We need a motorised work table that carries lens moulds inside our vacuum coater while they get a hard carbon film. The moulds are domes up to 100 mm across, 4 kg with the foot, and today they come out thick at the pole and thin at the rim. I want four coated at once, all moving alike: each spins at 60 rpm and swings up and down at 30 degrees a second, while the whole set revolves at 10 rpm. Spin and revolution never stop or unwind. Swing should reach at least 30 degrees either way with the 100 mm domes and 40 with the 80 mm ones. Each foot has a 56 mm spigot, 4 mm high, and six M4 clearance holes on a 68 mm circle: an eight-hole pattern with two opposite holes left out.

The moulds run at -100 V, with pulses to -500 V and 5 A in all; the drives and the frame have to stay earthed. Work stays below 100 C. The first build runs in air on an open stand, but the mechanism goes into high vacuum later, so nothing in there may outgas or need oil. The table must come out for cleaning without anyone taking the drives apart, and the moulds mustn't drop when the power is off, in or out.

Keep the test machine within 550 x 550 mm and 1,150 mm high, and under 130 kg without moulds, so that it goes through the lab on a pallet truck. Supply is 200 V AC; the control cabinet stands beside it. We'll build two a year. I'd like parts and shop time under 60,000 euros each.

# The design

**Three motions, none of them allowed to wind up a cable**

The load comes first. A 100 mm dome on a 10 mm foot has its centre of mass about 29 mm in front of the mounting face. If that face is 62 mm from the swing pivot, each mould asks 4 × 9.81 × 0.091 = 3.6 N m, and all four sag the same way: 14.3 N m. I rate the swing at 24 N m for the four, with a 48 N m peak. Spin and revolution mostly fight friction and inertia.

The plain layout gives each station its own swing and spin motor. That makes nine motors with the revolution, eight of them in vacuum, fed through endless slip contacts in a head at -500 V. The price aim rules it out. The moulds all move alike, so three fixed motors can serve every station. They hang below the floor plate in air, and three 12 mm shafts pass through it, in bought magnetic-fluid feedthroughs. No motor cable moves. The price is that the motions add up: when the table revolves, the swing and spin motors must follow it, and the controller supplies the offsets.

Three members turn on the main axis: the hub that carries the table, a tube inside it for spin and a shaft inside that for swing. The hub runs in two 60 mm bore bearings, 46 mm apart between centres. With one mould missing, the unbalance is 39 N × 171 mm = 6.7 N m, or about 146 N on each.

**Revolution and spin**

Revolution goes through a 10:1 gearhead, 20 teeth on 32, then 20 on a ring gear of 120: 96:1, so the motor turns at 960 rpm. At 90 N m on the table the feedthrough carries 90 / 9.6 = 9.4 N m of its rated 15. Even at its rated 2.39 N m the motor would put 24 N m there, so its amplifier is limited to 1.3 N m, or 13 N m there. The spin motor is limited to 0.5 N m for the same reason.

Spin uses a 25:1 gearhead, 46 teeth on 108, and a sun gear of 96 driving four planets of 48. Each planet shaft rises to a mitre pair on the swing axis, and a second pair turns the spindle. Because the cross shaft lies on the swing axis, the drive stays in mesh at every angle. Spin alone needs 1,760 rpm at the motor; with revolution and swing added it needs about 2,500 of its 3,000.

**Swinging sixteen kilos without a sliding thread**

A worm at each station would lock itself, but it slides under load in vacuum. So would one plain screw: at 30 degrees a second a 12 mm thread of 4 mm lead turns 5.5 times a second and rubs at π × 12 × 5.5 = 207 mm/s. I take one stainless ball screw instead. It raises a lift on two guide rods, and four racks on the lift turn bronze sectors of 42 mm pitch radius. One screw then keeps four stations in phase.

The moulds put 14.3 / 0.042 = 340 N on the screw, which is 0.22 N m of torque. The 100 W motor works through 4:1. Its amplifier is limited to 48 N m at the cradles, which is 48 / 0.042 = 1.14 kN at the lift; if one sector took all of that, its tooth would see 1,140 / (12 × 1.5 × 0.41) = 154 MPa. I shim the racks so that they share it.

A ball screw runs back under load. In the machine, the motor's brake holds 0.39 × 4 = 1.56 N m at the screw, seven times what the moulds ask.

Travel is 33.7 mm each way, or 46 degrees. Clamping collars on the rods set the stops to the mould. Moved in 6 mm, they stop a 100 mm dome at 38 degrees, where it clears the deck by 98 - 72 sin 38° - 50 = 3.7 mm.

**Getting it out**

Couplings that part vertically would mean lifting some 65 kg. I put the table on a carriage with four ball-bearing rollers, and stand every input pinion in front of its wheel, so the carriage rolls back out of mesh. Front lugs against fixed pins set the mesh depth, and two shoulder screws lock it. The input gears have 0.3 mm of backlash to allow for docking. At 30 mm the carriage meets two stop screws, which come out only when a trolley's rails continue the track.

Rolling back takes the brake away, so a parking pawl is needed. A bronze leaf under the carriage is held off the swing wheel by a pin in the floor plate. Moving back frees it, and it should spring into the teeth before the pinion leaves them at 3.2 mm. The screw is left-hand so that the moulds' weight turns the wheel against the leaf's end, with 0.22 / 0.0225 = 10 N. With its tip in a tooth gap, the leaf buckles only at π² × 110,000 × 0.427 / (0.7 × 76)² = 164 N.

The pawl holds the screw, but not the table round it. So a post on the carriage takes an M8 screw that reaches 11.5 mm into a notch in the table's rim and holds it both ways. The table is jogged to its mark, and the M8 screw goes in before the two shoulder screws come out; while the table works, it is parked in the post's side. If the revolution motor is started with the lock on, its 1.3 × 96 = 125 N m put 125 / 0.163 = 767 N on the screw, 11 mm in front of the post. With 26.6 mm³ of section modulus at the thread's core that is 767 × 11 / 26.6 = 317 MPa, of the 450 that an A2-70 screw bears. The post's foot takes 767 × 0.06 = 46 N m, or 1.5 kN on the harder pulled of its two M6 screws, which bears 20.1 × 450 = 9 kN. A push of 300 N by hand on a mould, 0.2 m out, asks half as much.

**A live head on an earthed table**

Insulating each holder would need a breakable joint in every spindle. I insulate once, lower down: a 10 mm PTFE disc lies between the earthed table and the head base, and everything that stands on it is live. Each path across gets its own insulator: glass-filled PPS for the screw bushes and sun gear, PEEK for the swing shaft's Oldham disc. PTFE creeps, so conical spring washers keep the disc clamped.

Bias enters by a ceramic post. A sprung blade on the carriage meets it on docking, then a lead, a two-tip brush and a silver-plated copper ring take it to the head. Small bronze wipers carry it past the cradle and spindle bearings, so the current doesn't pit them.

**Making two a year**

At two a year no tooling pays. Plates are laser cut from 304 and milled where something must fit; round parts are turned from 303; gears are hobbed. Motor brackets are welded from laser-cut plate and faced afterwards, which costs less than milling them from blocks. Gearheads, feedthroughs, mitre gears, ball screw and bearings are bought. The stand stays in air, so it is painted mild steel angle. Bearings, gears and screw run in fluorinated vacuum grease.

Plates of 10 and 12 mm are bought ground to 0.05 mm; the deck's thickness sets the mitre mesh. Other stack-ups are taken out with picked shims and by dowelling after setting.

The order is stand, floor plate and drives; then the carriage with table, hub and shafts; then the head, built on its deck at the bench and lowered on. The cradles are held level while the racks go on. Covers, drum shells and holders follow, and the carriage is set on its rails. For service, a quarter of the drum's skirt comes off on the right, clear of the table lock's post; the table turns the gap to a brush, which comes out with its stand.

**Check against the brief**

The model below still lacks the trolley, the guard, the catch for the table lock and the fit for the moulds' spigots; all four hold up its release.

- Four moulds of 4 kg, foot pattern: met, but for the spigot's fit. The swing needs 14.3 of its 24 N m, and the outer spindle bearing takes 39 × 63.5 / 9 = 275 N of some 2 kN. The recess is 56 mm across and 5 mm deep, with six M4 threads on 68; its bore has no fit yet, and I have to ask for the spigot's tolerance.
- 60 rpm, 30 degrees a second, 10 rpm, endless spin and revolution: met by ratio and motor speed; the swing motor needs (330 + 10) × 4 = 1,360 rpm.
- Swing: met. The controller stays 1 degree inside the stops, so 37 degrees with 100 mm domes. At 40 degrees an 80 mm dome clears the deck by 98 - 72 sin 40° - 40 = 11.7 mm, and a foot as wide clears the cover by 62 cos 40° - 40 sin 40° - 20 = 1.8 mm.
- Even film from pole to rim: not shown. The three motions are there for it; domes have to be coated in the chamber and measured.
- Size: met, with the guard moved separately, at 460 x 477 mm over the earth stud and about 1,030 mm high with a 100 mm dome swung up. Its feet leave 372 mm between them, too little for common forks 540 mm wide, so it rides on a pallet.
- Mass: estimated at 110 kg; to be weighed.
- Bias, earthed drives and frame, vacuum and 100 C: materials chosen for them; insulation at -500 V, the earth bonds, outgassing and a hot run are to be tested.
- Moulds held without power: met when docked, where the brake has ample margin and the drag of the revolution drive holds the table: only 0.22 / 96 = 0.0023 N m reaches its motor, less than that motor's own friction. Out of the machine, the pawl holds the ball screw and the M8 screw holds the table, strong enough by the sums above; to be tested. Without that lock the moulds would try to turn the table round the ball screw with 0.22 N m. Only the bearings and the drag of the four brush tips, about 7 × 0.2 × (0.089 + 0.15) = 0.33 N m, would resist that, and turning the table by hand would swing the moulds. The revolution pinion leaves at a slant; with the wheel held, it has to turn its unpowered motor back, and whether a push on the carriage does that must be tried. The pawl's timing needs trying too; the moulds may sink 0.2 degrees onto it.
- Removal without touching the drives: not yet met. It takes a trolley, which is not designed yet and has to latch onto the track before the stop screws can come out; the carriage's earth strap has to be unscrewed.
- 200 V supply: met. All three motors are 200 V types, 1,250 W together.
- 60,000 euros: not costed. Shared drives, bought units and welded brackets serve it.

Weak spots: the whole head is live, so bias may be connected only in the closed chamber, never on the stand. The bias supply's release is wired through the chamber's door switch, which is to be tested before bias is connected, and on the stand a key-locked cap closes the bias post's socket and ties it to earth. Only the instructions see to it that the table lock goes in before the carriage is rolled out, and comes out again afterwards. That stays open: a catch has to keep the carriage docked until the lock is in. The gearing relies on the amplifiers' limits, which have to be locked and proved before release. The collars must be reset for each mould size; left right out, they let a 100 mm dome hit the deck at 42 degrees, so the controller has to check them against the mould. The spindle bearings sit only 9 mm apart between centres, so their play shows at the mould. After every roll-out the swing must find its zero again and the table must be jogged to its mark. On the open stand the moulds close to 3.7 mm from the deck with up to 48 N m behind them: a free-standing guard, clear so that the mark can be seen while jogging, has to surround them, with a switch that takes the torque away when it is opened or moved aside.

design.py (build123d, millimetres) builds the pieces and their assembly, and ends with product, the parts list, where each made piece names the folder of its shop programs. Its other words: bodies: what moves as one, the first standing still; joins: how the copies of a body hold; joints: a tree, each at 0 in the pose drawn; stops: copies that meet at the end of a range; loops: pins that close a linkage; couples: gears, screws, belts and cables; cables: drawn only; order: each copy with the way it comes from, and how far; show: about six seconds of the product at work; yearly: how many are made in a year; spec: the ratings, loads, sizes and flows of such a product; drives: what moves each axis; tools: tool points with their payload; tolerances: datums, sizes and fits that matter, by piece. Part 1 of 5:

FILE: design.py
"""Three-axis work table for a vacuum coater: four lens moulds spin, swing and revolve, driven by three fixed servo motors."""

import math
from functools import cache

from build123d import *


# Cut edges are broken by hand. Plates of 10 and 12 are bought ground to 0.05, as their thickness sets the mesh of the mitre gears.

# Stand
STAND_W = 460
STAND_TOP = 600  # height over the floor
ANGLE_W, ANGLE_T = 32, 3
RAIL_L = STAND_W - 2 * ANGLE_W
LOW_RAIL_Z = 148
PAD_W, PAD_T = 44, 6
STUD_PITCH, STUD_L, STUD_TOP = 410, 90, 648
SHELF_W, SHELF_T = 452, 2
CABLE_HOLE_AT, CABLE_HOLE_D = (134, -162), 48
SOCKET_PLATE_W, SOCKET_PLATE_H, SOCKET_PLATE_T = 128, 100, 3  # welded to the low rail and the leg
SOCKETS = [(x, z) for z in (104, 70) for x in (-32, 0, 32)]  # across from the cable hole, and over the floor
EARTH_STUD, MAIN_EARTH_STUD = (-48, 132), (48, 132)  # for the motors' earth, and for the cabinet's own earth wire

# Floor plate and the carriage's track. It stands in air for the chamber's floor; in that, the holes for track and hangers would be blind.
FLOOR_W, FLOOR_T, FLOOR_Z = 450, 8, 622
FLOOR_TOP = FLOOR_Z + FLOOR_T
TRACK_X, TRACK_L, TRACK_H, TRACK_FOOT, TRACK_T = 176.5, 380, 50, 25, 6
TRACK_SCREWS = [(16, y) for y in (-170, 0, 170)]
TRACK_DOWELS = [(16, y) for y in (-150, 150)]
TRACK_SKIM, TRACK_SKIM_H = 0.5, 14  # a milled strip on each rail guides the carriage's lugs
LOCK_Z, LOCK_HANDLE_D, LOCK_HANDLE_L, LOCK_HOLE_AT = 675, 8, 36, 24
LOCK_TIP_D, LOCK_TIP_L, LOCK_RELIEF, STOP_D, STOP_L = 4.6, 6, 1.5, 6, 12
ROLL_OUT = 30  # from the mesh back to the stop screws, which come out only when a trolley's rails go on from these
STRAP_AT = ((0, 120), (0, 105))  # the earth strap's ends, on the floor plate and under the carriage
POST_AT, POST_TOP = (83, -120), 674  # bias feedthrough

# Gears: module and teeth
SWING_M, SWING_PINION_Z, SWING_WHEEL_Z = 1.5, 30, 30
SPIN_M, SPIN_PINION_Z, SPIN_WHEEL_Z = 1.5, 46, 108
TURN_M, TURN_PINION_Z, COUNTER_WHEEL_Z = 2, 20, 32
TABLE_PINION_Z, RING_Z = 20, 120
SUN_M, SUN_Z, PLANET_Z = 1.5, 96, 48
SECTOR_M, SECTOR_Z, SECTOR_TEETH, RACK_TEETH = 1.5, 56, 16, 15
MITRE_M, MITRE_Z, MITRE_FACE, MITRE_FRONT, MITRE_HUB_AT, MITRE_BACK, MITRE_HUB_D, MITRE_PIN = 1.5, 20, 7, 11, 17.5, 24, 20, 20.5  # from the apex
BACKLASH, INPUT_BACKLASH = 0.08, 0.15  # off each gear's teeth; more where the carriage docks
GEARHEAD_RATIO = (4, 25, 10)  # swing, spin, revolution

# Where the drives stand: bearings from the main axis, and from the countershaft
SWING_BEARING, SPIN_BEARING, COUNTER_BEARING, TURN_BEARING = 289, 255, -28, -58
HANGER_TURN = (0, 90, 0)

# Magnetic-fluid feedthroughs, and the pinions on them
SHAFT_D = 12
FEED_D, FEED_NOSE_D = (50, 56), (33, 38)  # small, large
FEED_BODY_L, FEED_L, FEED_SPIGOT_D, FEED_SPIGOT_H, FEED_PCD = 50, 66, 29, 3, 37
ORING_BORE, ORING_CORD, ORING_GROOVE_W, ORING_GROOVE_H = 43, 1.5, 2.2, 1.15
FEED_CORE_D, FEED_CORE_IN = 24, 6
DRIVE_SHAFT_Z, COUPLING_TOP, COUPLING_KEY_Z = 534, 550, 542
LOW_PINION = (635, 641, 654)  # levels of hub, teeth and top
SPIN_PINION = (644, 657, 671)
TURN_PINION = (644, 652, 671)
SHAFT_END, PINION_FLOAT = 2.5, 0.3  # past a gear, for its circlip; between a pinion's two circlips

# Drive stacks: (small, large)
PLATE_T, PLATE_STOCK = 6, 8  # the faces that carry a drive are milled from the thicker plate after welding
GEARHEAD_Z, GEARHEAD_W, GEARHEAD_L, GEARHEAD_PILOT, GEARHEAD_PCD = (487, 476), (60, 70), (63, 39), (50, 60), (62, 76)
GEARHEAD_SCREW, GEARHEAD_SHAFT, GEARHEAD_SHAFT_L, ADAPTER_L = (4, 5), (14, 16), (31, 35), (28, 60)
GEARHEAD_SEAM, ADAPTER_PLUG = 33, (9, 8, 8)  # small gearheads: from the face; the clamp's access plug across, over the motor, and its diameter
MOTOR_W, MOTOR_BODY_W, MOTOR_PILOT, MOTOR_PCD, MOTOR_SCREW = (60, 80), (52, 78), (50, 70), (70, 90), (5, 6)  # standard 60 and 80 servo frames
MOTOR_SHAFT, MOTOR_SHAFT_L, MOTOR_FLANGE_T = (14, 19), (30, 35), 8
MOTOR_L, ENCODER_L, ENCODER_D = (44, 70, 63), 26, 54  # swing, spin, revolution
POWER_PLUG, ENCODER_PLUG = (1, -46, 16, 16), (-14, 10, 11, 16)  # small motors: across, from the face or from the end, width, height
PLUG_SCREWS = ([(-5.5, -4.5), (5.5, -4.5)], [(0, -5.5), (0, 5.5)])  # power, encoder
JUNCTION_BOX, RECEPTACLE_W, RECEPTACLE_T, RECEPTACLE_PITCH = (34, 14, 71), 26, 3, 20  # large motor
POWER_ELBOW, ENCODER_ELBOW = (0, -60, 22, 17, 65), (-15, -82, 13, 14, 26)  # across, from the face, diameter, reach, drop
COUPLING_D, COUPLING_HUB_L, COUPLING_JAW_L = (32, 40), (16, 21), (16, 18)
COUPLING_FRONT = 22  # the lower set screws stand so far right of the front
BRACKET_W, BRACKET_REACH, BRACKET_H, EAR_W, EAR_H = (64, 88), (34, 42), (40, 48), (86, 118), (40, 54)
EAR_SCREWS = ([(x, z) for x in (-37.5, 37.5) for z in (11, 31)], [(x, z) for x in (-52, 52) for z in (11, 37)])
WINDOW_W, WINDOW_Z = (32, 56), 534
CHEEK_W, CHEEK_Z, CHEEK_CUT = 36, 487, 17
GUSSET_L, GUSSET_H, GUSSET_LAND = 34, 30, 5
FOOT_L, FOOT_SCREWS = 48, [(x, y) for x in (-14, 14) for y in (18, 38)]
FOOT_DOWELS, BRACKET_DOWELS = [(-14, 28), (14, 28)], [(-14, 21), (14, 21)]

# Carriage
CARRIAGE_W, CARRIAGE_L, CARRIAGE_T, CARRIAGE_Z = 334, 380, 12, 692
CARRIAGE_TOP = CARRIAGE_Z + CARRIAGE_T
ROLLER_D, ROLLER_W, ROLLER_BORE, ROLLER_Y, ROLLER_GAP = 35, 11, 15, 150, 4.5
ROLLER_Z = FLOOR_TOP + TRACK_H + ROLLER_D / 2
LUG_Y, LUG_W, LUG_H = (-114, 115), (32, 28), (19, 23)  # front, rear; the front lugs pass over the revolution pinion
REAR_LUG_T, LUG_TOE_H = 18, 10
LUG_PLAY, LUG_LEAD, LUG_DOWELS, LUG_PITCH = 0.1, 1, (-11, 11), 15  # the play is that to each rail, and that to the lock screw
LUG_REACH = TRACK_X + TRACK_SKIM - LUG_PLAY - CARRIAGE_W / 2
STOP_PIN_Y = LUG_Y[0] - LUG_W[0] / 2 - STOP_D / 2
LOCK_Y = LUG_Y[0] + LUG_W[0] / 2 + LUG_PLAY + LOCK_TIP_D / 2
STOP_SCREW_Y = LUG_Y[1] + LUG_W[1] / 2 + ROLL_OUT + STOP_D / 2
INDEX_ANGLE, INDEX_NOTCH, INDEX_TICK = 257.5, (2, 3), (171, 181, 1, 0.3)  # the revolution's home: a notch in the skirt, wide and high, over a tick from radius to radius, wide and deep
TABLE_LOCK_ANGLE, TABLE_LOCK_R, TABLE_LOCK_POST, TABLE_LOCK_Z, TABLE_LOCK_PARK = 236, 174, (18, 36), 764, 738  # the post's inner face from the main axis, its section, and the levels of its two M8 threads
TABLE_LOCK_NOTCH = (8.6, 6.3, 13)  # in the table's rim: wide, high, deep
MAIN_FLANGE_D, MAIN_FLANGE_T, MAIN_PCD = 164, 8, 128
MAIN_D, MAIN_TOP, MAIN_RECESS_D = 100, 748, 84
COUNTER_FLANGE_D, COUNTER_D, COUNTER_PCD, COUNTER_Z, COUNTER_SHAFT_D = 60, 36, 48, 680, 15
COUNTER_TOP = 734
COUNTER_WHEEL = (653, 669)
TABLE_PINION = (742, 757)
BLOCK_X, BLOCK_W, BLOCK_EAR, BLOCK_REACH, BLOCK_Z, BLOCK_TOP, BLOCK_JAW = 59, 26, 11, 14, 678, 711, 3
BLOCK_RIBS, BLOCK_RIB_PITCH, BLOCK_GROOVE = 6, 5, 2
BLOCK_SCREW, BLADE_SCREWS = (32, 7), [(7, -7), (19, -7)]
BLADE_T, BLADE_W, BLADE_FLAT, BLADE_ANGLE, BLADE_TIP = 0.8, 14, 48, 8, 12
BRUSHES_AT, BRUSH_STAND, BRUSH_PITCH = ((0, -80.5), (0, 145)), (24, 14), 10  # bias, earth
BRUSH_FOOT_L, BRUSH_FOOT_H, BRUSH_FOOT_SCREWS = 30, 8, [(-6.5, -21), (6.5, -21)]
BRUSH_T, BRUSH_W, BRUSH_ANGLE, BRUSH_RISE, BRUSH_END, BRUSH_TIP_D, BRUSH_TIP_H, BRUSH_STUD_L = 0.5, 8, 15, 5.5, 10, 8, 8, 4
LEAD_HOLE_AT = (42, -132)
PAWL_AT, PAWL_Z, PAWL_POST = (-59, 79), 642, (10, 26)  # the post's front left corner, underside and section
PAWL_POST_SCREW, PAWL_DOWELS, PAWL_DOWEL_D, PAWL_DOWEL_L = (5, 13), [(5, 4), (5, 22)], 3, 20
PAWL_T, PAWL_W, PAWL_L, PAWL_ANGLE, PAWL_SCREWS = 0.8, 10, 76, 45, [(4, 0), (4, 10)]
TRIP_ALONG, TRIP_L = 30, 30  # where along the pawl the trip pin bears, and the pin's length

# Ball bearings: bore, outside, width, and the flange's diameter and thickness
B6812, B6806, B7000 = (60, 78, 10), (30, 42, 7), (10, 26, 8)
F6801, F6901, F6902 = (12, 21, 5, 23, 1.1), (12, 24, 6, 26.5, 1.5), (15, 28, 7, 30.5, 1.5)
FLANGE = F6901[4]
SHIM_T, STACK_SHIM_T = 0.5, 1  # as drawn; each shim is picked at assembly to leave 0.05 to 0.1 of end play

# Column inside the drum
TABLE_Z, DISC_T, DISC_D, DISC_BORE = 762, 10, 337, 70
HEAD_BASE_D = DISC_D - 0.6  # the band and the upper shell slide over it
INSULATOR_Z, HEAD_BASE_Z = TABLE_Z + DISC_T, TABLE_Z + 2 * DISC_T
HUB_Z, HUB_FLANGE_D, HUB_FLANGE_T, HUB_PCD, HUB_PILOT_H = 673, 126, 10, 112, 5
LOCKNUT_D, LOCKNUT_FACE_D, LOCKNUT_T, NUT_WASHER_D, NUT_WASHER_T = 80, 73, 11, 66, 3  # the nut to ISO 2982, size 12; the washer keeps its face off the outer ring
LOCKNUT_Z = CARRIAGE_Z - NUT_WASHER_T - LOCKNUT_T
RING_BORE, RING_H, RING_FACE, RING_PCD, RING_BOSS_D = 200, 19, 14, 216, 232
SLEEVE_COLLAR_D, SPRING_WASHER = 76, (6.4, 14, 1.5)  # the washers keep the insulator clamped as it creeps
BUSH_D, BUSH_FLANGE_D, BUSH_FLANGE_T, BUSH_PCD, BUSH_L = 10, 16, 4, 152, 18  # a bush reaches 8 into the insulator, for 10 of creepage
SLIP_RING_D, SLIP_RING_BORE, SLIP_RING_T = 190, 138, 6
SLIP_RING_Z = TABLE_Z - BUSH_FLANGE_T - SLIP_RING_T
TUBE_D, TUBE_BORE, TUBE_Z, TUBE_TOP, TUBE_FLANGE_D = 30, 14, 655.5, 789, 50
TUBE_SEAT_Z = TABLE_Z + HUB_PILOT_H
SPIN_WHEEL, SWING_WHEEL = (660, 671), (641, 653)
SUN_FOOT_Z, SUN_FLOOR_Z, SUN_LEVELS, SUN_HUB_D, SUN_BORE, SUN_PIN_R = 775, 785, (796, 806), 56, 44, 19.5
INNER_SEAT_Z = TUBE_TOP + F6801[4]
OLDHAM_D, OLDHAM_HUB_L, OLDHAM_DISC_T, OLDHAM_TENON, OLDHAM_GAP = 25, 10, 11, (6, 4), 1
OLDHAM_Z = INNER_SEAT_Z + SHIM_T
OLDHAM_TOP = OLDHAM_Z + 2 * OLDHAM_HUB_L + OLDHAM_DISC_T + OLDHAM_GAP
OLDHAM_PINS = (OLDHAM_Z + OLDHAM_HUB_L / 2, OLDHAM_TOP - OLDHAM_HUB_L / 2)
DECK_D, DECK_Z = 336, 827
DECK_TOP = DECK_Z + DISC_T
DECK_POST_D, DECK_POST_R, DECK_POST_ANGLE, DECK_POST_SPIGOT = 20, 140, 20, (10, 3)

# Drum
DRUM_D, DRUM_Z, DRUM_TOP, SHEET_T, BAND_T = 340, 707, 839, 1.5, 2
SKIRT_ARC, SKIRT_SCREWS = 89.7, (1.8, 50, 88.2)  # degrees, from the joint between two quarters
SHELL_SCREWS, SHELL_SEAM = 8, 112.5

# Head
HEAD_W, AXIS_Z, PIVOT_R, TOP_PLATE_Z = 200, 935, 80, 1008
TOP_PLATE_W, HEAD_TOP = HEAD_W - 2 * SHEET_T, TOP_PLATE_Z + DISC_T
STATION_ANGLES = (-90, 0, 90, 180)
# The stop collars are drawn right out, for small moulds. Each mm that they are moved in takes 1.4 degrees off: 6 mm stop a hemisphere of 100 on a foot of 10
# at 38 degrees, 3 mm clear of cover and deck. The controller finds them at a tenth of its speed, and keeps 1 degree inside them.
SWING_RANGE = 46
SLOT_W, SLOT_UP, SLOT_DOWN, SLOT_R, NOTCH_W, NOTCH_DOWN = 74, 78, 68, 14, 46, 74
SEAM = 0.6
COVER_SCREW_Y, COVER_FOOT_SCREW_Z = 88, 858
TAB_X, TAB_W, TAB_H, LID_SCREW = 64, 38, 11.5, 70
TOP_NOTCH_W, TOP_NOTCH_R = 44, 50  # room for the shields
SECTOR_R = SECTOR_M * SECTOR_Z / 2
LIFT_W, LIFT_TOP, LIFT_H, LIFT_PLATE_H, LIFT_ARM_W, ROD_D, ROD_AT = 52, 904, 28, 15, 12, 8, 16
LIFT_TRAVEL = round(SECTOR_R * math.radians(SWING_RANGE), 1)
ROD_SEAT, GUIDE_D, GUIDE_L, GUIDE_SHOULDER = 6, 12, 20, 2
GUIDE_Z = LIFT_TOP - GUIDE_SHOULDER - GUIDE_L
ROD_L = TOP_PLATE_Z - DECK_TOP + 2 * ROD_SEAT - 0.5
COLLAR_D, COLLAR_H, COLLAR_SCREW_AT = 18, 9, (3, 6.5)
SCREW_D, SCREW_LEAD, SCREW_PLAY, SCREW_GRIP = 12, 4, 0.05, 0.01  # ball screw 12 x 4, its end play, and the interference of its ground journals
SCREW_Z = OLDHAM_TOP - OLDHAM_HUB_L + 0.5
NUT_D, NUT_L, NUT_FLANGE_D, NUT_FLATS, NUT_FLANGE_T, NUT_PCD, NUT_FLOAT = 24, 40, 40, 30, 10, 32, 0.4  # the nut finds its place on the screw before it is tightened
RACK_W, RACK_SCREWS = 15, (880.5, 889.5)
RACK_DOWEL_Z, RACK_DOWEL_IN = 896.5, 5

# A station, from its pivot: x outward, y along the swing axis, z up
PLANET_Y = -math.sqrt((SUN_M * (SUN_Z + PLANET_Z) / 2) ** 2 - PIVOT_R**2)
COLUMN_D, COLUMN_FLANGE_D, COLUMN_FLANGE_T, COLUMN_PCD, PLANET_PIN_Z = 30, 50, 5, 40, 814
PLANET_HUB_Z = DECK_Z - COLUMN_FLANGE_T - FLANGE
SUPPORT_T, SUPPORT_BACK, SUPPORT_FRONT, SUPPORT_FOOT_H = 15, -16, 13, 26
SUPPORT_OUT = -PLANET_Y - MITRE_BACK - FLANGE
SUPPORT_Y, SUPPORT_IN = SUPPORT_OUT - SUPPORT_T / 2, SUPPORT_OUT - SUPPORT_T
SUPPORT_DOWELS, SUPPORT_SCREW, SUPPORT_TOP_SCREW, SUPPORT_TOP_DOWEL = (-11, 13.5), 1, -1.5, -11
CRADLE_BACK, CRADLE_FRONT, CRADLE_W, CRADLE_H, CRADLE_WINDOW, CRADLE_WINDOW_R = -24, 23, 57, 48, (34, 45), 6.5
CRADLE_SEAT_Y = CRADLE_W / 2 + FLANGE
SECTOR_W, SECTOR_SEAT, SECTOR_SCREW, SECTOR_DOWEL_D, SECTOR_DOWEL_Z = 12, -22.5, 12, 5, -4
NOSE_D, NOSE_SPIGOT_D, NOSE_SPIGOT_AT, NOSE_PCD, NOSE_END = 50, 36, 18, 43, 40
WIPER_T, WIPER_W, WIPER_ANGLE, WIPER_FOOT, WIPER_TIP, WIPER_SCREW_Z = 0.3, 7, 30, 8, 5, -31
WIPER_RISE = SUPPORT_IN - CRADLE_W / 2 - WIPER_T
SPINDLE_TAIL = -CRADLE_WINDOW[0] / 2 + WIPER_RISE + WIPER_T
SPINDLE_SHOULDER = NOSE_END + SHIM_T
SPINDLE_END, HOLDER_HUB_D, HOLDER_HUB_END, HOLDER_PCD = 50.8, 44, 51, 30
HOLDER_D, HOLDER_BACK, HOLDER_FACE, HOLDER_RECESS_D, HOLDER_RECESS, HOLDER_RING_T, MOULD_PCD = 80, 43, 62, 56, 5, 7, 68
SHIELD_T, SHIELD_W, SHIELD_BACK, SHIELD_X, SHIELD_TOP, SHIELD_SCREWS = 1, 60, -22, 12, 76, [(-12, -25.5), (-12, 25.5)]

# Standard parts
PITCH = {2: 0.4, 3: 0.5, 4: 0.7, 5: 0.8, 6: 1, 8: 1.25, 12: 1.75}
CLEAR = {2: 2.4, 3: 3.4, 4: 4.5, 5: 5.5, 6: 6.6, 8: 9, 12: 13}
CAP_HEAD = {2: (3.8, 1.5), 3: (5.5, 2.5), 4: (7, 3), 5: (8.5, 4), 6: (10, 5), 8: (13, 6)}  # ISO 4762: head, key
KEYWAY = {4: (2.5, 1.8), 5: (3, 2.3), 6: (3.5, 2.8)}  # DIN 6885: depth in the shaft, in the hub
BUTTON_HEAD = {3: (5.7, 1.65, 2), 4: (7.6, 2.2, 2.5), 5: (9.5, 2.75, 3)}  # ISO 7380: head, height, key
CIRCLIP = {12: (11.5, 1, 3.3, 1.8, 3.4, 1.7), 15: (14.3, 1, 3.6, 2.2, 3.4, 1.7), 30: (28.6, 1.5, 5, 3.5, 4, 2)}  # DIN 471: groove, thickness, lug height, width, lug width, hole
M5_COUNTERBORE = (10, 5.5)
DOWEL_D, DOWEL_L = 4, 14
SLIP, SPIGOT, PRESS = 0.03, 0.04, 0.04  # off a shaft in a hub, off a spigot in its bore, onto what is pressed in

LOW, HIGH = (Align.CENTER, Align.CENTER, Align.MIN), (Align.CENTER, Align.CENTER, Align.MAX)
SMALL, LARGE = 0, 1
STACK_SIZE = (SMALL, SMALL, LARGE)


def polar(r, angle, centre=(0, 0)):
    return centre[0] + r * math.cos(math.radians(angle)), centre[1] + r * math.sin(math.radians(angle))


def circle_of(d, count, start=0, centre=(0, 0)):
    return [polar(d / 2, start + 360 * k / count, centre) for k in range(count)]


def square_of(x, y):
    return [(x, y), (-x, y), (-x, -y), (x, -y)]


def turned_by(point, angle, centre=(0, 0)):
    return polar(math.hypot(*point), angle + math.degrees(math.atan2(point[1], point[0])), centre)


def round_the_head(points):
    """Points of one station, at all four."""
    return [turned_by((PIVOT_R + x, y), angle) for angle in STATION_ANGLES for x, y in points]


def meshed(angle, teeth, mate, toward, near=0):
    """The angle of the mate of a gear that stands at angle; both have a tooth at their own 0."""
    exact = toward + 180 + 180 / mate - (angle - toward) * teeth / mate
    return exact - 360 / mate * round((exact - near) * mate / 360)


COUNTER_AT = polar(TURN_M * (RING_Z + TABLE_PINION_Z) / 2, COUNTER_BEARING)
DRIVES_AT = (
    polar(SWING_M * (SWING_PINION_Z + SWING_WHEEL_Z) / 2, SWING_BEARING),
    polar(SPIN_M * (SPIN_PINION_Z + SPIN_WHEEL_Z) / 2, SPIN_BEARING),
    polar(TURN_M * (TURN_PINION_Z + COUNTER_WHEEL_Z) / 2, TURN_BEARING, COUNTER_AT),
)
HALF_TOOTH = 180 / MITRE_Z
COUNTER_ANGLE = meshed(0, RING_Z, TABLE_PINION_Z, COUNTER_BEARING)
SUN_ANGLE = meshed(HALF_TOOTH, PLANET_Z, SUN_Z, math.degrees(math.atan2(-PLANET_Y, -PIVOT_R)))
DRIVE_ANGLES = (
    meshed(0, SWING_WHEEL_Z, SWING_PINION_Z, SWING_BEARING, COUPLING_FRONT),
    meshed(SUN_ANGLE, SPIN_WHEEL_Z, SPIN_PINION_Z, SPIN_BEARING, COUPLING_FRONT),
    meshed(COUNTER_ANGLE, COUNTER_WHEEL_Z, TURN_PINION_Z, TURN_BEARING, COUPLING_FRONT),
)
STUDS = square_of(STUD_PITCH / 2, STUD_PITCH / 2)
FEED_SCREWS = [at for centre in DRIVES_AT for at in circle_of(FEED_PCD, 4, 0, centre)]
HANGER_SCREWS, HANGER_DOWELS = ([turned_by((x, BRACKET_REACH[size] + PLATE_T + y), turn, centre) for size, turn, centre in zip(STACK_SIZE, HANGER_TURN, DRIVES_AT) for x, y in points]
                                for points in (FOOT_SCREWS, FOOT_DOWELS))
TRACK_HOLES, TRACK_PINS = ([(side * (TRACK_X + x), y) for side in (1, -1) for x, y in points] for points in (TRACK_SCREWS, TRACK_DOWELS))
LUG_SCREWS = [(side * (CARRIAGE_W - REAR_LUG_T) / 2, LUG_Y[1] + y) for side in (1, -1) for y in (-LUG_PITCH / 2, LUG_PITCH / 2)]
STAND_SCREWS = [turned_by(at, 0, brush) for brush in BRUSHES_AT for at in BRUSH_FOOT_SCREWS]
PAWL_POST_HOLE, *PAWL_PINS = (turned_by(at, 0, PAWL_AT) for at in (PAWL_POST_SCREW, *PAWL_DOWELS))
TABLE_LOCK_SCREWS = [turned_by((TABLE_LOCK_R + TABLE_LOCK_POST[0] / 2, y), TABLE_LOCK_ANGLE) for y in (-12, 12)]
BRUSH_SCREWS = [(BRUSH_PITCH / 2, 0), (-BRUSH_PITCH / 2, 0)]
SKIRT_ANGLES = [quarter + 45 + a for quarter in STATION_ANGLES for a in SKIRT_SCREWS]
SHELL_ANGLES = [360 * k / SHELL_SCREWS for k in range(SHELL_SCREWS)]
DECK_POSTS = circle_of(2 * DECK_POST_R, 4, DECK_POST_ANGLE)
RODS = square_of(ROD_AT, ROD_AT)[::2]
TOP_DOWELS = round_the_head([(SUPPORT_TOP_DOWEL, SUPPORT_Y)])[::2]
COLUMN_SCREWS = circle_of(COLUMN_PCD, 3, 60)
RING_DOWELS = circle_of(RING_PCD, 2, 30)
SUN_PINS = circle_of(2 * SUN_PIN_R, 4)
MOULD_HOLES = circle_of(MOULD_PCD, 8)


# Features that many pieces share


def facing(origin, way, x=None):
    """The plane through origin that looks along way."""
    return Plane(origin, x or ((0, 1, 0) if abs(way[0]) > 0.999 else (1, 0, 0) if abs(way[2]) > 0.999 or abs(way[1]) > 0.999 else (0, 0, 1)), way)


def rim(d, z, angle):
    """The plane that touches a drum of diameter d."""
    return facing((*polar(d / 2, angle), z), (*polar(1, angle), 0))


def half_section(corners, edge=0.5, grooves=()):
    """The section of a turned piece through (diameter, z) corners, anticlockwise, with its outer edges chamfered; grooves: (shaft, z0, z1) for circlips."""
    points, outline = [Vector(d / 2, z) for d, z in corners], []
    for a, b, c in zip(points[-1:] + points, points, points[1:] + points[:1]):
        into, out = b - a, c - b
        if edge and b.X > 0 and into.cross(out).Z > 0 and abs(into.dot(out)) < 1e-6 and min(into.length, out.length) > 1.9 * edge:
            outline += [b - into.normalized() * edge, b + out.normalized() * edge]
        else:
            outline.append(b)
    with BuildSketch(Plane.XZ) as section:
        Polygon(*outline, align=None)
        for shaft, z0, z1 in grooves:
            with Locations((CIRCLIP[shaft][0] / 2, min(z0, z1))):
                Rectangle(2, abs(z1 - z0), align=Align.MIN, mode=Mode.SUBTRACT)
    return section.sketch


def groove(shaft, face, way):
    """A circlip's groove that starts at the face which the clip holds."""
    return shaft, face, face + way * (CIRCLIP[shaft][1] + 0.1)


def journals(d, low, high, land=9):
    """The corners of a shaft from one bearing's outer face to the other's; it is relieved between their seats."""
    steps = ((low, d - SLIP, d), (low + land, d, d - SLIP), (high - land, d - SLIP, d), (high, d, d - SLIP))
    return [(size, z) for z, *sizes in (steps if high - low > 3 * land else steps[::3]) for size in sizes]


def holes(plane, points, d, depth, lead=0):
    """Holes from the plane inward, with a lead-in chamfer."""
    with Locations(plane), Locations(*points):
        Cylinder(d / 2, depth, align=HIGH, mode=Mode.SUBTRACT)
        if lead:
            Cone(d / 2, d / 2 + lead, lead, align=HIGH, mode=Mode.SUBTRACT)


def tapped(plane, points, d, depth):
    """Blind threads, drilled three pitches deeper."""
    holes(plane, points, d, depth)
    holes(plane, points, d - PITCH[d], depth + 3 * PITCH[d])


def countersunk(plane, points, d, depth):
    holes(plane, points, CLEAR[d], depth, (2.24 * d - CLEAR[d]) / 2)


def shaft_keyway(d, width, length, z):
    with BuildSketch(Plane.YZ.offset(d / 2 - KEYWAY[width][0])) as slot:
        with Locations((0, z)):
            SlotOverall(length, width, rotation=90)
    extrude(slot.sketch, amount=width, mode=Mode.SUBTRACT)


def hub_keyway(d, width):
    Box(d / 2 + KEYWAY[width][1], width, 200, align=(Align.MIN, Align.CENTER, Align.CENTER), mode=Mode.SUBTRACT)


def cross_hole(d, z, angle=0):
    with Locations(facing((0, 0, z), (*polar(1, angle), 0))):
        Cylinder(d / 2, 100, mode=Mode.SUBTRACT)


def half_tooth(module, teeth, radius, backlash=BACKLASH):
    """Half the angle of a 20 degree involute tooth at that radius, in degrees."""
    pitch_r = module * teeth / 2
    base_r = pitch_r * math.cos(math.radians(20))
    involute = lambda r: math.tan(math.acos(base_r / max(r, base_r))) - math.acos(base_r / max(r, base_r))
    return 90 / teeth + math.degrees(involute(pitch_r) - involute(radius) - backlash / 2 / pitch_r)


def cut_teeth(module, teeth, first=0, backlash=BACKLASH):
    """Cuts involute teeth into the blank about Z; one tooth stands at the angle first."""
    pitch_r = module * teeth / 2
    root_r, over_r = pitch_r - 1.25 * module, pitch_r + 1.05 * module
    foot_r = max(root_r, pitch_r * math.cos(math.radians(20)))
    flank = [(r, half_tooth(module, teeth, r, backlash)) for r in (foot_r, (foot_r + over_r) / 2, over_r)]
    foot, top, edges = flank[0][1], flank[-1][1], []
    for a in (first + 360 * k / teeth for k in range(teeth)):
        edges += [Edge.make_three_point_arc(*[polar(r, a + side * half) for r, half in flank]) for side in (-1, 1)]
        edges.append(Edge.make_line(polar(over_r, a - top), polar(over_r, a + top)))
        edges.append(Edge.make_three_point_arc(polar(root_r, a + foot), polar(root_r, a + 180 / teeth), polar(root_r, a + 360 / teeth - foot)))
        if foot_r > root_r:
            edges += [Edge.make_line(polar(root_r, a + side * foot), polar(foot_r, a + side * foot)) for side in (-1, 1)]
    extrude(Pos(0, 0, -50) * Face(Wire(edges)), amount=100, dir=(0, 0, 1), mode=Mode.INTERSECT)


def tip_d(module, teeth):
    return module * (teeth + 2)


def ramp(rise, angle, t):
    """The flat length between two opposite bends, of inner radius 2 t, that offsets a strip by rise."""
    return (rise - 5 * t * (1 - math.cos(math.radians(angle)))) / math.sin(math.radians(angle))


def legs_of(strip):
    """A strip is (thickness, inner radius, flat lengths, angles between them); it starts on z = 0 along +X. Gives each flat's underside, from its start."""
    t, radius, lengths, angles = strip
    at, planes = Location(), []
    for length, angle in zip(lengths, (*angles, 0)):
        planes.append(Plane(at))
        centre = radius + t if angle > 0 else -radius
        at = at * Pos(length, 0, centre) * Rot(0, -angle, 0) * Pos(0, 0, -centre)
    return planes


def fold(strip, width):
    """Adds the flats and bends of a strip, centred on y = 0."""
    t, radius, lengths, angles = strip
    for plane, length, angle in zip(legs_of(strip), lengths, (*angles, 0)):
        with Locations(plane):
            Box(length, width, t, align=(Align.MIN, Align.CENTER, Align.MIN))
        if angle:
            end = Face.make_rect(width, t, Plane(plane.from_local_coords((length, 0, t / 2)), plane.y_dir, plane.x_dir))
            centre = plane.from_local_coords((length, 0, radius + t if angle > 0 else -radius))
            revolve(end, Axis(centre, plane.y_dir * (-1 if angle > 0 else 1)), abs(angle))

# Stand and floor plate


def angle_bar(plane, w, h, t, length):
    with BuildPart() as bar:
        with BuildSketch(plane):
            Polygon((0, 0), (w, 0), (w, t), (t, t), (t, h), (0, h), align=None)
        extrude(amount=length / 2, both=True)
    return bar.part


def make_leg():
    return angle_bar(Plane.XY, ANGLE_W, ANGLE_W, ANGLE_T, STAND_TOP - PAD_T)


def make_stand_rail():
    return angle_bar(Plane.YZ, ANGLE_W, ANGLE_W, ANGLE_T, RAIL_L)


def make_stand_pad():
    offset = (STAND_W - STUD_PITCH - PAD_W) / 2
    with BuildPart() as pad:
        with BuildSketch():
            with Locations((offset, offset)):
                RectangleRounded(PAD_W, PAD_W, 1)
            Circle(6, mode=Mode.SUBTRACT)  # M12, for a levelling stud with its jam nut or for a floor bolt
        extrude(amount=PAD_T)
    return pad.part


def make_shelf():
    with BuildPart() as shelf:
        with BuildSketch():
            RectangleRounded(SHELF_W, SHELF_W, 3)
            with Locations(CABLE_HOLE_AT):
                Circle(CABLE_HOLE_D / 2, mode=Mode.SUBTRACT)
        extrude(amount=SHELF_T)
    return shelf.part


def make_socket_plate():
    with BuildPart() as plate:
        with BuildSketch() as flat:
            Rectangle(SOCKET_PLATE_W, SOCKET_PLATE_H, align=(Align.CENTER, Align.MAX))
            fillet(flat.vertices().group_by(Axis.Y)[0], 6)
            with Locations(*[(x, z - LOW_RAIL_Z) for x, z in SOCKETS]):
                Circle(10.1, mode=Mode.SUBTRACT)  # panel sockets M20 x 1
            for (x, z), d in ((EARTH_STUD, 4), (MAIN_EARTH_STUD, 6)):
                with Locations((x, z - LOW_RAIL_Z)):
                    Circle(CLEAR[d] / 2, mode=Mode.SUBTRACT)
        extrude(amount=SOCKET_PLATE_T)
    return plate.part


def make_floor_plate():
    with BuildPart() as plate:
        with BuildSketch():
            RectangleRounded(FLOOR_W, FLOOR_W, 3)
        extrude(amount=FLOOR_T)
        top = Plane.XY.offset(FLOOR_T)
        holes(top, STUDS, CLEAR[12], FLOOR_T)
        holes(top, DRIVES_AT, FEED_SPIGOT_D, FLOOR_T)
        holes(top, FEED_SCREWS, CLEAR[4], FLOOR_T)
        holes(top, HANGER_SCREWS + TRACK_HOLES, 6, FLOOR_T)
        holes(top, [*HANGER_DOWELS, *TRACK_PINS, TRIP_AT], DOWEL_D, FLOOR_T)
        holes(top, STRAP_AT[:1], 5, FLOOR_T)
        holes(top, [POST_AT], 16.5, FLOOR_T)
    return plate.part


def track_rail(hand):
    """The left rail is the right one's mirror image; it is turned half round on the floor plate."""
    wall, level = Plane.YZ.offset(TRACK_T), LOCK_Z - FLOOR_TOP
    with BuildPart() as rail:
        add(angle_bar(Plane.ZX, TRACK_H, TRACK_FOOT, TRACK_T, TRACK_L))
        with Locations((0, 0, TRACK_H)):
            Box(TRACK_SKIM, TRACK_L, TRACK_SKIM_H, align=(Align.MIN, Align.CENTER, Align.MAX), mode=Mode.SUBTRACT)
        holes(Plane.XY.offset(TRACK_T), TRACK_SCREWS, CLEAR[6], TRACK_T)
        holes(Plane.XY.offset(TRACK_T), TRACK_DOWELS, DOWEL_D, TRACK_T)
        holes(wall, [(hand * STOP_PIN_Y, level)], STOP_D, TRACK_T)
        holes(wall, [(hand * y, level) for y in (LOCK_Y, STOP_SCREW_Y)], 6, TRACK_T)  # M6
    return rail.part


def make_right_track_rail():
    return track_rail(1)


def make_left_track_rail():
    return track_rail(-1)


LOCK_THREAD = (TRACK_SKIM - TRACK_T, -LOCK_RELIEF)  # M6


def make_lock_screw():
    """Its shoulder, z = 0, is tightened on the rail with a tommy bar, so that it pushes nothing; its plain tip then stands behind a front lug."""
    (start, end), lead = LOCK_THREAD, (6 - LOCK_TIP_D) / 2
    tip = start - LOCK_TIP_L
    with BuildPart() as screw:
        revolve(half_section([(0, tip), (LOCK_TIP_D - 2, tip), (LOCK_TIP_D, tip + 1.5), (LOCK_TIP_D, start - lead), (6, start), (6, end), (LOCK_TIP_D, end), (LOCK_TIP_D, 0),
                              (LOCK_HANDLE_D, 0), (LOCK_HANDLE_D, LOCK_HANDLE_L), (0, LOCK_HANDLE_L)], 0), Axis.Z)
        chamfer(screw.edges().sort_by(Axis.Z)[-1], 0.5)
        cross_hole(4, LOCK_HOLE_AT)
    return screw.part


# Input pinions


def pinion_key(levels):
    """Length and level of the key under a pinion."""
    return 16 if levels[2] - levels[0] > 20 else 12, (levels[0] + levels[2]) / 2


def spur_gear(module, teeth, face, hub_d, hub_l, bore, key=0, backlash=BACKLASH):
    """Teeth from z = 0 to face; a hub of negative length hangs below them."""
    tip = tip_d(module, teeth)
    if hub_l < 0:
        corners = [(bore, hub_l), (hub_d, hub_l), (hub_d, 0), (tip, 0), (tip, face), (bore, face)]
    else:
        corners = [(bore, 0), (tip, 0), (tip, face), (hub_d, face), (hub_d, face + hub_l), (bore, face + hub_l)]
    with BuildPart() as gear:
        revolve(half_section(corners, 0.3), Axis.Z)
        if key:
            hub_keyway(bore, key)
        cut_teeth(module, teeth, backlash=backlash)
    return gear.part


def make_swing_pinion():
    return spur_gear(SWING_M, SWING_PINION_Z, LOW_PINION[2] - LOW_PINION[1], 28, LOW_PINION[0] - LOW_PINION[1], SHAFT_D, 4, INPUT_BACKLASH)


def make_spin_pinion():
    return spur_gear(SPIN_M, SPIN_PINION_Z, SPIN_PINION[2] - SPIN_PINION[1], 45, SPIN_PINION[0] - SPIN_PINION[1], SHAFT_D, 4, INPUT_BACKLASH)


def make_revolution_pinion():
    return spur_gear(TURN_M, TURN_PINION_Z, TURN_PINION[2] - TURN_PINION[1], 22, TURN_PINION[0] - TURN_PINION[1], SHAFT_D, 4, INPUT_BACKLASH)


# Hangers and motor brackets, TIG welded from plate


def hanger_foot(size):
    with BuildPart() as foot:
        with BuildSketch():
            Rectangle(BRACKET_W[size], FOOT_L, align=(Align.CENTER, Align.MIN))
            with Locations(*FOOT_SCREWS):
                Circle(CLEAR[6] / 2, mode=Mode.SUBTRACT)
            with Locations(*FOOT_DOWELS):
                Circle(DOWEL_D / 2, mode=Mode.SUBTRACT)
        extrude(amount=PLATE_T)
    return foot.part


def hanger_plate(size):
    height = FLOOR_Z - PLATE_T - GEARHEAD_Z[size]
    with BuildPart() as plate:
        with BuildSketch() as flat:
            Rectangle(BRACKET_W[size], height, align=(Align.CENTER, Align.MIN))
            Rectangle(EAR_W[size], EAR_H[size], align=(Align.CENTER, Align.MIN))
            with Locations((0, WINDOW_Z - GEARHEAD_Z[size])):
                Rectangle(WINDOW_W[size], height, align=(Align.CENTER, Align.MIN), mode=Mode.SUBTRACT)
            fillet(flat.vertices().filter_by_position(Axis.Y, 1, height - 1), 3)
            with Locations(*EAR_SCREWS[size]):
                Circle(2.5, mode=Mode.SUBTRACT)  # M5
            with Locations(*BRACKET_DOWELS):
                Circle(DOWEL_D / 2, mode=Mode.SUBTRACT)
        extrude(amount=PLATE_T)
    return plate.part


def bracket_back(size):
    with BuildPart() as back:
        with BuildSketch():
            RectangleRounded(EAR_W[size], BRACKET_H[size], 2, align=(Align.CENTER, Align.MIN))
            with Locations(*EAR_SCREWS[size]):
                Circle(CLEAR[5] / 2, mode=Mode.SUBTRACT)
            with Locations(*BRACKET_DOWELS):
                Circle(DOWEL_D / 2, mode=Mode.SUBTRACT)
        extrude(amount=PLATE_T)
    return back.part


def bracket_shelf(size):
    with BuildPart() as shelf:
        with BuildSketch() as flat:
            with Locations((0, BRACKET_REACH[size])):
                Rectangle(BRACKET_W[size], BRACKET_REACH[size] + BRACKET_W[size] / 2, align=(Align.CENTER, Align.MAX))
            fillet(flat.vertices().group_by(Axis.Y)[0], 2)
            Circle(GEARHEAD_PILOT[size] / 2, mode=Mode.SUBTRACT)  # the gearhead's pilot
            with Locations(*circle_of(GEARHEAD_PCD[size], 4, 45)):
                Circle(CLEAR[GEARHEAD_SCREW[size]] / 2, mode=Mode.SUBTRACT)
        extrude(amount=PLATE_T)
    return shelf.part


def make_small_hanger_foot():
    return hanger_foot(SMALL)


def make_large_hanger_foot():
    return hanger_foot(LARGE)


def make_small_hanger_plate():
    return hanger_plate(SMALL)


def make_large_hanger_plate():
    return hanger_plate(LARGE)


def make_small_bracket_back():
    return bracket_back(SMALL)


def make_large_bracket_back():
    return bracket_back(LARGE)


def make_small_bracket_shelf():
    return bracket_shelf(SMALL)


def make_large_bracket_shelf():
    return bracket_shelf(LARGE)


def make_hanger_cheek():
    height = FLOOR_Z - PLATE_T - CHEEK_Z
    with BuildPart() as cheek:
        with BuildSketch():
            Polygon((0, 0), (CHEEK_W - CHEEK_CUT, 0), (CHEEK_W, CHEEK_CUT), (CHEEK_W, height), (0, height), align=None)
        extrude(amount=PLATE_T)
    return cheek.part


def make_bracket_gusset():
    with BuildPart() as gusset:
        with BuildSketch():
            Polygon((0, 0), (0, GUSSET_H), (-GUSSET_LAND, GUSSET_H), (-GUSSET_L, GUSSET_LAND), (-GUSSET_L, 0), align=None)
        extrude(amount=PLATE_T)
    return gusset.part


# Carriage


def make_carriage_plate():
    top = Plane.XY.offset(CARRIAGE_T)
    with BuildPart() as plate:
        with BuildSketch():
            RectangleRounded(CARRIAGE_W, CARRIAGE_L, 2)
        extrude(amount=CARRIAGE_T)
        holes(top, [(0, 0)], MAIN_D, CARRIAGE_T)
        holes(top, circle_of(MAIN_PCD, 6), 8, CARRIAGE_T)
        holes(top, [COUNTER_AT], COUNTER_D, CARRIAGE_T)
        holes(top, circle_of(COUNTER_PCD, 4, 45, COUNTER_AT), 5, CARRIAGE_T)
        holes(top, LUG_SCREWS, CLEAR[5], CARRIAGE_T)
        holes(top, LUG_SCREWS, *M5_COUNTERBORE)
        holes(top, STAND_SCREWS, 4, CARRIAGE_T)
        holes(top, [PAWL_POST_HOLE], CLEAR[5], CARRIAGE_T)
        holes(top, PAWL_PINS, PAWL_DOWEL_D, CARRIAGE_T)
        holes(top, TABLE_LOCK_SCREWS, CLEAR[6], CARRIAGE_T)
        holes(top, STRAP_AT[1:], 5, CARRIAGE_T)
        holes(top, [LEAD_HOLE_AT], BUSH_D, CARRIAGE_T)
        holes(top, [(BLOCK_X + BLOCK_SCREW[0], BLOCK_SCREW[1] - CARRIAGE_L / 2)], 4, CARRIAGE_T)
        for side in (1, -1):
            edge = facing((side * CARRIAGE_W / 2, 0, 0), (side, 0, 0))
            tapped(edge, [(y, side * (ROLLER_Z - CARRIAGE_Z)) for y in (-ROLLER_Y, ROLLER_Y)], 6, 15)
            tapped(edge, [(LUG_Y[0], side * CARRIAGE_T / 2)], 6, 12)
            holes(edge, [(LUG_Y[0] + y, side * CARRIAGE_T / 2) for y in LUG_DOWELS], DOWEL_D, 8)
        start, end, width, depth = INDEX_TICK
        with BuildSketch(top):
            with Locations(polar((start + end) / 2, INDEX_ANGLE)):
                SlotCenterToCenter(end - start, width, rotation=INDEX_ANGLE)
        extrude(amount=-depth, mode=Mode.SUBTRACT)
    return plate.part


def make_front_lug():
    """Its back, z = 0, is dowelled to the plate's edge, and its face runs on the rail. In mesh it stands between stop pin and lock screw."""
    face = Plane.XY.offset(LUG_REACH)
    with BuildPart() as lug:
        with Locations((0, CARRIAGE_T / 2)):
            Box(LUG_W[0], CARRIAGE_T + LUG_H[0], LUG_REACH, align=(Align.CENTER, Align.MAX, Align.MIN))
        chamfer(lug.faces().sort_by(Axis.Z)[-1].edges(), LUG_LEAD)
        holes(face, [(0, 0)], CLEAR[6], LUG_REACH)
        holes(face, [(x, 0) for x in LUG_DOWELS], DOWEL_D, LUG_REACH)
    return lug.part


def make_rear_lug():
    """It hangs under the plate's edge, x = 0. Its toe is set to the rail with a feeler, and meets the stop screw."""
    with BuildPart() as lug:
        Box(REAR_LUG_T, LUG_W[1], LUG_H[1], align=(Align.MAX, Align.CENTER, Align.MAX))
        with Locations((0, 0, -LUG_H[1])):
            Box(LUG_REACH, LUG_W[1], LUG_TOE_H, align=(Align.MIN, Align.CENTER, Align.MIN))
        chamfer(lug.faces().sort_by(Axis.X)[-1].edges(), LUG_LEAD)
        tapped(Plane.XY, [(-REAR_LUG_T / 2, y) for y in (-LUG_PITCH / 2, LUG_PITCH / 2)], 5, 11)
    return lug.part


def make_roller_axle():
    end = ROLLER_GAP + ROLLER_W - 0.2
    with BuildPart() as axle:
        revolve(half_section([(6.2, 0), (20, 0), (20, ROLLER_GAP), (ROLLER_BORE, ROLLER_GAP), (ROLLER_BORE, end), (6.2, end)], 0.3), Axis.Z)
    return axle.part


def make_main_housing():
    seat, width, top, spigot = B6812[1], B6812[2], MAIN_TOP - CARRIAGE_Z, MAIN_D - SPIGOT
    with BuildPart() as housing:
        revolve(half_section([(MAIN_RECESS_D, -MAIN_FLANGE_T), (MAIN_FLANGE_D, -MAIN_FLANGE_T), (MAIN_FLANGE_D, 0), (spigot, 0), (spigot, top), (seat, top),
                              (seat, top - width), (73, top - width), (73, width), (seat, width), (seat, -1), (MAIN_RECESS_D, -1)]), Axis.Z)
        holes(Plane.XY, circle_of(MAIN_PCD, 6), CLEAR[8], MAIN_FLANGE_T)
    return housing.part


def make_countershaft_housing():
    bore, low, top, spigot = F6902[1], COUNTER_Z - CARRIAGE_Z, COUNTER_TOP - CARRIAGE_Z, COUNTER_D - SPIGOT
    with BuildPart() as housing:
        revolve(half_section([(bore, low), (COUNTER_D, low), (COUNTER_D, -MAIN_FLANGE_T), (COUNTER_FLANGE_D, -MAIN_FLANGE_T), (COUNTER_FLANGE_D, 0),
                              (spigot, 0), (spigot, top), (bore, top)], 0.3), Axis.Z)
        holes(Plane.XY, circle_of(COUNTER_PCD, 4, 45), CLEAR[5], MAIN_FLANGE_T)
    return housing.part


COUNTER_KEYS = ((COUNTER_WHEEL[0] + COUNTER_Z) / 2 - 1, (COUNTER_TOP + TABLE_PINION[1]) / 2 + 1)


def make_countershaft():
    """z = 0 is the underside of its wheel."""
    low, high, top = (z - COUNTER_WHEEL[0] for z in (COUNTER_Z - FLANGE, COUNTER_TOP + FLANGE, TABLE_PINION[1]))
    d, slip = COUNTER_SHAFT_D, COUNTER_SHAFT_D - SLIP
    with BuildPart() as shaft:
        revolve(half_section([(0, -SHAFT_END), (slip, -SHAFT_END), *journals(d, low, high), (slip, top + SHAFT_END), (0, top + SHAFT_END)],
                             grooves=[groove(15, 0, -1), groove(15, top, 1)]), Axis.Z)
        for z in COUNTER_KEYS:
            shaft_keyway(d, 5, 16, z - COUNTER_WHEEL[0])
    return shaft.part


def make_countershaft_wheel():
    return spur_gear(TURN_M, COUNTER_WHEEL_Z, COUNTER_WHEEL[1] - COUNTER_WHEEL[0], 23, COUNTER_Z - FLANGE - COUNTER_WHEEL[1], COUNTER_SHAFT_D, 5, INPUT_BACKLASH)


def make_table_pinion():
    return spur_gear(TURN_M, TABLE_PINION_Z, TABLE_PINION[1] - TABLE_PINION[0], 23, COUNTER_TOP + FLANGE + STACK_SHIM_T - TABLE_PINION[0], COUNTER_SHAFT_D, 5)


# Parking pawl

PAWL = (PAWL_T, 2 * PAWL_T, (PAWL_POST[0] + 0.5, PAWL_L), (PAWL_ANGLE,))
PAWL_SEAT = facing((*PAWL_AT, PAWL_Z + PAWL_W / 2), (0, -1, 0)).location
TRIP_AT = tuple((PAWL_SEAT * legs_of(PAWL)[1].location * Pos(TRIP_ALONG, 0, PAWL_T + DOWEL_D / 2)).position)[:2]


def make_pawl_post():
    height = CARRIAGE_Z - PAWL_Z
    with BuildPart() as post:
        Box(*PAWL_POST, height, align=Align.MIN)
        tapped(Plane.XY.offset(height), [PAWL_POST_SCREW], 5, 10)
        holes(Plane.XY.offset(height), PAWL_DOWELS, PAWL_DOWEL_D, PAWL_DOWEL_L - CARRIAGE_T + 1)
        tapped(facing((0, 0, PAWL_W / 2), (0, -1, 0)), PAWL_SCREWS, 3, 9)
    return post.part


def make_parking_pawl():
    """In mesh, the trip pin holds it off the swing wheel. As the carriage rolls back, its end springs into the teeth before the pinion leaves them, and holds the moulds up."""
    with BuildPart() as pawl:
        fold(PAWL, PAWL_W)
        Box(2 * PAWL_SCREWS[1][0], PAWL_SCREWS[1][1] + PAWL_W / 2, PAWL_T, align=Align.MIN)
        holes(Plane.XY.offset(PAWL_T), PAWL_SCREWS, CLEAR[3], PAWL_T)
    return pawl.part


# Table lock


def make_table_lock_post():
    """z = 0 lies on the carriage, and x runs outward. Its side thread parks the lock's screw; through the upper one, the screw reaches into the table's rim for the roll-out."""
    (depth, width), height = TABLE_LOCK_POST, INSULATOR_Z - CARRIAGE_TOP
    with BuildPart() as post:
        Box(depth, width, height, align=(Align.MIN, Align.CENTER, Align.MIN))
        holes(Plane.YZ.offset(depth), [(0, TABLE_LOCK_Z - CARRIAGE_TOP)], 8, depth)
        holes(facing((depth / 2, width / 2, TABLE_LOCK_PARK - CARRIAGE_TOP), (0, 1, 0)), [(0, 0)], 8, width)
        tapped(facing((depth / 2, 0, 0), (0, 0, -1)), [(0, -12), (0, 12)], 6, 15)
    return post.part


# Bias path


def make_bias_block():
    """It straddles the carriage's front edge, at y = 0; z = 0 is its underside. Its slot is fitted to the plate, and the ribs lengthen the creepage path."""
    height, plate = BLOCK_TOP - BLOCK_Z, CARRIAGE_Z - BLOCK_Z
    with BuildPart() as block:
        with BuildSketch(Plane.XZ) as front:
            Rectangle(BLOCK_W, height, align=Align.MIN)
            with Locations((BLOCK_W, plate - BLOCK_JAW)):
                Rectangle(BLOCK_EAR, CARRIAGE_T + 2 * BLOCK_JAW, align=Align.MIN)
            fillet([v for v in front.vertices() if v.X == BLOCK_W and 0 < v.Y < height], 2)
        extrude(amount=BLOCK_REACH, both=True)
        with Locations((0, 0, plate)):
            Box(BLOCK_W + BLOCK_EAR, BLOCK_REACH, CARRIAGE_T, align=Align.MIN, mode=Mode.SUBTRACT)
        with Locations(*[(0, -BLOCK_REACH, z) for z in block_grooves()]):
            Box(BLOCK_W + BLOCK_EAR, BLOCK_GROOVE, BLOCK_GROOVE, align=(Align.MIN, Align.MIN, Align.CENTER), mode=Mode.SUBTRACT)
        holes(Plane.XY.offset(height), [BLOCK_SCREW], CLEAR[4], height)
        tapped(facing((0, 0, 0), (0, 0, -1)), [(x, -y) for x, y in BLADE_SCREWS], 3, 8)
    return block.part


def block_grooves():
    return [(BLOCK_TOP - BLOCK_Z) / 2 + (k - (BLOCK_RIBS - 1) / 2) * BLOCK_RIB_PITCH for k in range(BLOCK_RIBS)]


BLADE = (BLADE_T, 2 * BLADE_T, (BLADE_FLAT, ramp(BLOCK_Z - BLADE_T - POST_TOP, BLADE_ANGLE, BLADE_T), BLADE_TIP), (-BLADE_ANGLE, BLADE_ANGLE))
BLADE_ROOT = (POST_AT[0], 1 - CARRIAGE_L / 2 - BLOCK_REACH)
BLADE_HOLES = [(y - CARRIAGE_L / 2 - BLADE_ROOT[1], BLADE_ROOT[0] - BLOCK_X - x) for x, y in BLADE_SCREWS]


def make_contact_blade():
    with BuildPart() as blade:
        fold(BLADE, BLADE_W)
        Box(2 * BLADE_HOLES[0][0], BLADE_ROOT[0] - BLOCK_X, BLADE_T, align=Align.MIN)
        holes(Plane.XY.offset(BLADE_T), BLADE_HOLES, CLEAR[3], BLADE_T)
    return blade.part


BRUSH_ZS = [track - BRUSH_TIP_H - BRUSH_T - BRUSH_RISE for track in (SLIP_RING_Z, TABLE_Z)]

BRUSH_ARM = ramp(BRUSH_RISE, BRUSH_ANGLE, BRUSH_T)
BRUSH = (BRUSH_T, 2 * BRUSH_T, (BRUSH_END, BRUSH_ARM, BRUSH_STAND[0], BRUSH_ARM, BRUSH_END), (-BRUSH_ANGLE, BRUSH_ANGLE, BRUSH_ANGLE, -BRUSH_ANGLE))


def brush_stand(top):
    """With a quarter of the skirt off, a key reaches the screws in its foot, and it comes out with its brush."""
    (width, depth), height = BRUSH_STAND, top - CARRIAGE_TOP
    with BuildPart() as stand:
        Box(width, depth, height, align=LOW)
        Box(width, BRUSH_FOOT_L, BRUSH_FOOT_H, align=(Align.CENTER, Align.MAX, Align.MIN))
        tapped(Plane.XY.offset(height), BRUSH_SCREWS, 3, 9)
        holes(Plane.XY.offset(BRUSH_FOOT_H), BRUSH_FOOT_SCREWS, CLEAR[4], BRUSH_FOOT_H)
    return stand.part


def make_brush_stand():
    return brush_stand(BRUSH_ZS[0])


def make_earth_brush_stand():
    return brush_stand(BRUSH_ZS[1])


def make_brush_spring():
    """Two nearly level arms, each with a tip of its own, press with 3.5 N whichever way the table turns."""
    first, _, root, _, last = (leg.offset(BRUSH_T) for leg in legs_of(BRUSH))
    with BuildPart() as brush:
        fold(BRUSH, BRUSH_W)
        holes(root, [(BRUSH_STAND[0] / 2 + x, y) for x, y in BRUSH_SCREWS], CLEAR[3], BRUSH_T)
        for end in (first, last):
            holes(end, [(BRUSH_END / 2, 0)], CLEAR[3], BRUSH_T)
    return brush.part


def make_slip_ring():
    with BuildPart() as ring:
        revolve(half_section([(SLIP_RING_BORE, 0), (SLIP_RING_D, 0), (SLIP_RING_D, SLIP_RING_T), (SLIP_RING_BORE, SLIP_RING_T)]), Axis.Z)
        holes(Plane.XY.offset(SLIP_RING_T), circle_of(BUSH_PCD, 6, 30), CLEAR[6], SLIP_RING_T)
    return ring.part


def make_insulating_bush():
    d, end = BUSH_D - 0.05, BUSH_L
    with BuildPart() as bush:
        revolve(half_section([(6.5, -BUSH_FLANGE_T), (BUSH_FLANGE_D, -BUSH_FLANGE_T), (BUSH_FLANGE_D, 0), (d, 0), (d, end), (6.5, end)], 0.3), Axis.Z)
    return bush.part


def plain_sleeve(bore, d, length):
    with BuildPart() as sleeve:
        revolve(half_section([(bore, 0), (d, 0), (d, length), (bore, length)], 0.3), Axis.Z)
    return sleeve.part


def make_centring_sleeve():
    """It centres the head base on the table, and its collar is shut in between them."""
    d, low, top = DISC_BORE - SPIGOT, TUBE_SEAT_Z + 0.5 - INSULATOR_Z, 2 * DISC_T
    with BuildPart() as sleeve:
        revolve(half_section([(60, low), (d, low), (d, 0), (SLEEVE_COLLAR_D, 0), (SLEEVE_COLLAR_D, DISC_T - 0.3), (d, DISC_T - 0.3), (d, top), (60, top)], 0.3), Axis.Z)
    return sleeve.part


# Table and column

HUB_THREAD = (HUB_Z - TABLE_Z, LOCKNUT_Z + LOCKNUT_T - 2 - TABLE_Z)  # M60 x 2 for a locknut of size 12
HUB_JOURNAL = (HUB_THREAD[1] + 4, MAIN_TOP - TABLE_Z)  # from the thread's relief to the shoulder


def make_locknut_washer():
    with BuildPart() as washer:
        with BuildSketch():
            Circle(NUT_WASHER_D / 2)
            Circle(B6812[0] / 2 + 0.15, mode=Mode.SUBTRACT)
        extrude(amount=NUT_WASHER_T)
    return washer.part


def make_hub():
    d, seat, width = B6812[0], B6806[1], B6806[2]
    (low, relief), (journal, shoulder), pilot = HUB_THREAD, HUB_JOURNAL, DISC_BORE - SPIGOT
    with BuildPart() as hub:
        revolve(half_section([(seat, low), (d - 3, low), (d, low + 1.5), (d, relief), (d - 3, relief), (d - 3, journal), (d, journal), (d, shoulder), (66, shoulder),
                              (66, -HUB_FLANGE_T), (HUB_FLANGE_D, -HUB_FLANGE_T), (HUB_FLANGE_D, 0), (pilot, 0), (pilot, HUB_PILOT_H), (seat, HUB_PILOT_H),
                              (seat, HUB_PILOT_H - width), (39, HUB_PILOT_H - width), (39, low + width), (seat, low + width)]), Axis.Z)
        holes(Plane.XY, circle_of(HUB_PCD, 6), CLEAR[6], HUB_FLANGE_T)
    return hub.part


DISC_TOP = Plane.XY.offset(DISC_T)
